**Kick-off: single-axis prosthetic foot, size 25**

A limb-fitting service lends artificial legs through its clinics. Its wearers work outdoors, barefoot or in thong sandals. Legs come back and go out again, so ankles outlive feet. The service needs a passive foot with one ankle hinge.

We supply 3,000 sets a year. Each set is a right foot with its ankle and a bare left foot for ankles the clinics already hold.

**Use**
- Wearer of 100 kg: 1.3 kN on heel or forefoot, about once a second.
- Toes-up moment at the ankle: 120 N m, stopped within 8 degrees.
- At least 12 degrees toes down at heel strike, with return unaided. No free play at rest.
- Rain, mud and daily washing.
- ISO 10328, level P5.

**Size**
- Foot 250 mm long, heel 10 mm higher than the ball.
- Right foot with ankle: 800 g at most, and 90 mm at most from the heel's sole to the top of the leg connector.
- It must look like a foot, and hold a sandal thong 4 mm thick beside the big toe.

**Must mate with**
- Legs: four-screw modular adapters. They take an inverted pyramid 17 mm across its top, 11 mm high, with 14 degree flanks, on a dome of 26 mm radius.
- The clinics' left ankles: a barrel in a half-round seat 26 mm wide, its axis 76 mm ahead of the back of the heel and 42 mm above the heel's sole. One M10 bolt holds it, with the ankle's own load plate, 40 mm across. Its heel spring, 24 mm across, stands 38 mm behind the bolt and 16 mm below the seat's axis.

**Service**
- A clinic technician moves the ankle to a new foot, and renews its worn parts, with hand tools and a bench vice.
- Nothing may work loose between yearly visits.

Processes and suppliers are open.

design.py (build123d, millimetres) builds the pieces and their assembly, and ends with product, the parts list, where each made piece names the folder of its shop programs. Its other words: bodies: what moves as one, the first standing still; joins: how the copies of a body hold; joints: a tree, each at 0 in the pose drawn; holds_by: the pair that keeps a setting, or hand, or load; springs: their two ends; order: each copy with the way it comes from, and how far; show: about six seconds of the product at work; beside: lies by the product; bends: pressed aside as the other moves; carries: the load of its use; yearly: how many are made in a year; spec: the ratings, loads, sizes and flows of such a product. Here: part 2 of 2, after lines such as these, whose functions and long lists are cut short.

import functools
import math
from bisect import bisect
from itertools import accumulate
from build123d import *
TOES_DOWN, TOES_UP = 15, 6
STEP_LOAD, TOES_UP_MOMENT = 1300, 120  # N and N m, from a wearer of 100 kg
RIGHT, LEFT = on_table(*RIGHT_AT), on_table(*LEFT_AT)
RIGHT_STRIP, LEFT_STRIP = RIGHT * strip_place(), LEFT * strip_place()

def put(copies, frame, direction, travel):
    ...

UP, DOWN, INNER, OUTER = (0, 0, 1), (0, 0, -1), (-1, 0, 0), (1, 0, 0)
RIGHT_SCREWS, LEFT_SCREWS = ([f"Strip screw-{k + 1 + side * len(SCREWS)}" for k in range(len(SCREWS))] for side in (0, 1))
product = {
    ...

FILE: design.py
    "order": [
        {"put": ["Right keel-1"]},
        put(["Front pad-1"], RIGHT, UP, 20),
        put(["Toe strip-1"], RIGHT_STRIP, DOWN, 20),
        put(RIGHT_SCREWS, RIGHT_STRIP, DOWN, 25),
        put(["Right sole-1"], RIGHT_STRIP, DOWN, 25),
        put(["Right shell-1"], RIGHT, UP, 80),  # foamed round keel and pad in the mould
        put(["Left keel-1"], LEFT, UP, 20),
        put(["Front pad-2"], LEFT, UP, 20),
        put(["Toe strip-2"], LEFT_STRIP, DOWN, 20),
        put(LEFT_SCREWS, LEFT_STRIP, DOWN, 25),
        put(["Left sole-1"], LEFT_STRIP, DOWN, 25),
        put(["Left shell-1"], LEFT, UP, 80),  # foamed round keel and pad in the mould
        {"group": "ankle", "steps": [
            {"put": ["Yoke-1"]},
            put(["Stud-1", "Stud-2"], RIGHT, DOWN, 15),  # 6 N m, on the flats
            put(["Bush-1"], RIGHT, INNER, 20),
            put(["Bush-2"], RIGHT, OUTER, 20),
            put(["Ankle body-1"], RIGHT, UP, 30),
            put(["Shim-1"], RIGHT, DOWN, 30),  # against the outer bush
            put(["Wave washer-1"], RIGHT, DOWN, 30),  # squeezed in between shim and lug
            put(["Axle-1"], RIGHT, OUTER, 55),
            put(["Axle screw-1"], RIGHT, INNER, 15),  # 4 N m, with thread lock
        ]},
        put(["Cradle-1", "Bumper-1"], RIGHT, UP, 45),
        put(["@ankle"], RIGHT, UP, 70),
        put(["Load plate-1"], RIGHT, DOWN, 25),
        put(["Nut-1", "Nut-2"], RIGHT, DOWN, 25),  # 5 N m, then onward until the bridge fits, at 7 N m at most
        put(["Bridge-1"], RIGHT, DOWN, 25),
        put(["Bridge screw-1"], RIGHT, DOWN, 25),  # with thread lock
        put(["Plug-1"], RIGHT, DOWN, 25),  # until its rib sits in the groove
    ],
    "show": 2 * [
        {"move": {"ankle": TOES_DOWN}, "seconds": 0.7},  # heel strike: the bumper lets the sole down
        {"move": {"ankle": 0}, "seconds": 0.9},  # mid-stance: the leg comes upright
        {"move": {"ankle": -TOES_UP}, "seconds": 0.8},  # push-off: the lip bears on the pad
        {"move": {"ankle": 0}, "seconds": 0.6},  # swing: studs and bumper centre the foot
    ],
    "beside": ["Left shell-1", "Left sole-1", "Left keel-1", "Front pad-2", "Toe strip-2", *LEFT_SCREWS],  # a whole second foot, sold on its own
    "carries": [{"on": ["Ankle body-1"], "newtons": STEP_LOAD}],
    "spec": {"grams": 371 + 366, "loads": [{"joint": "ankle", "newton_metres": TOES_UP_MOMENT}]},  # foot and ankle, before the keel's 50 to 80 g of resin
}
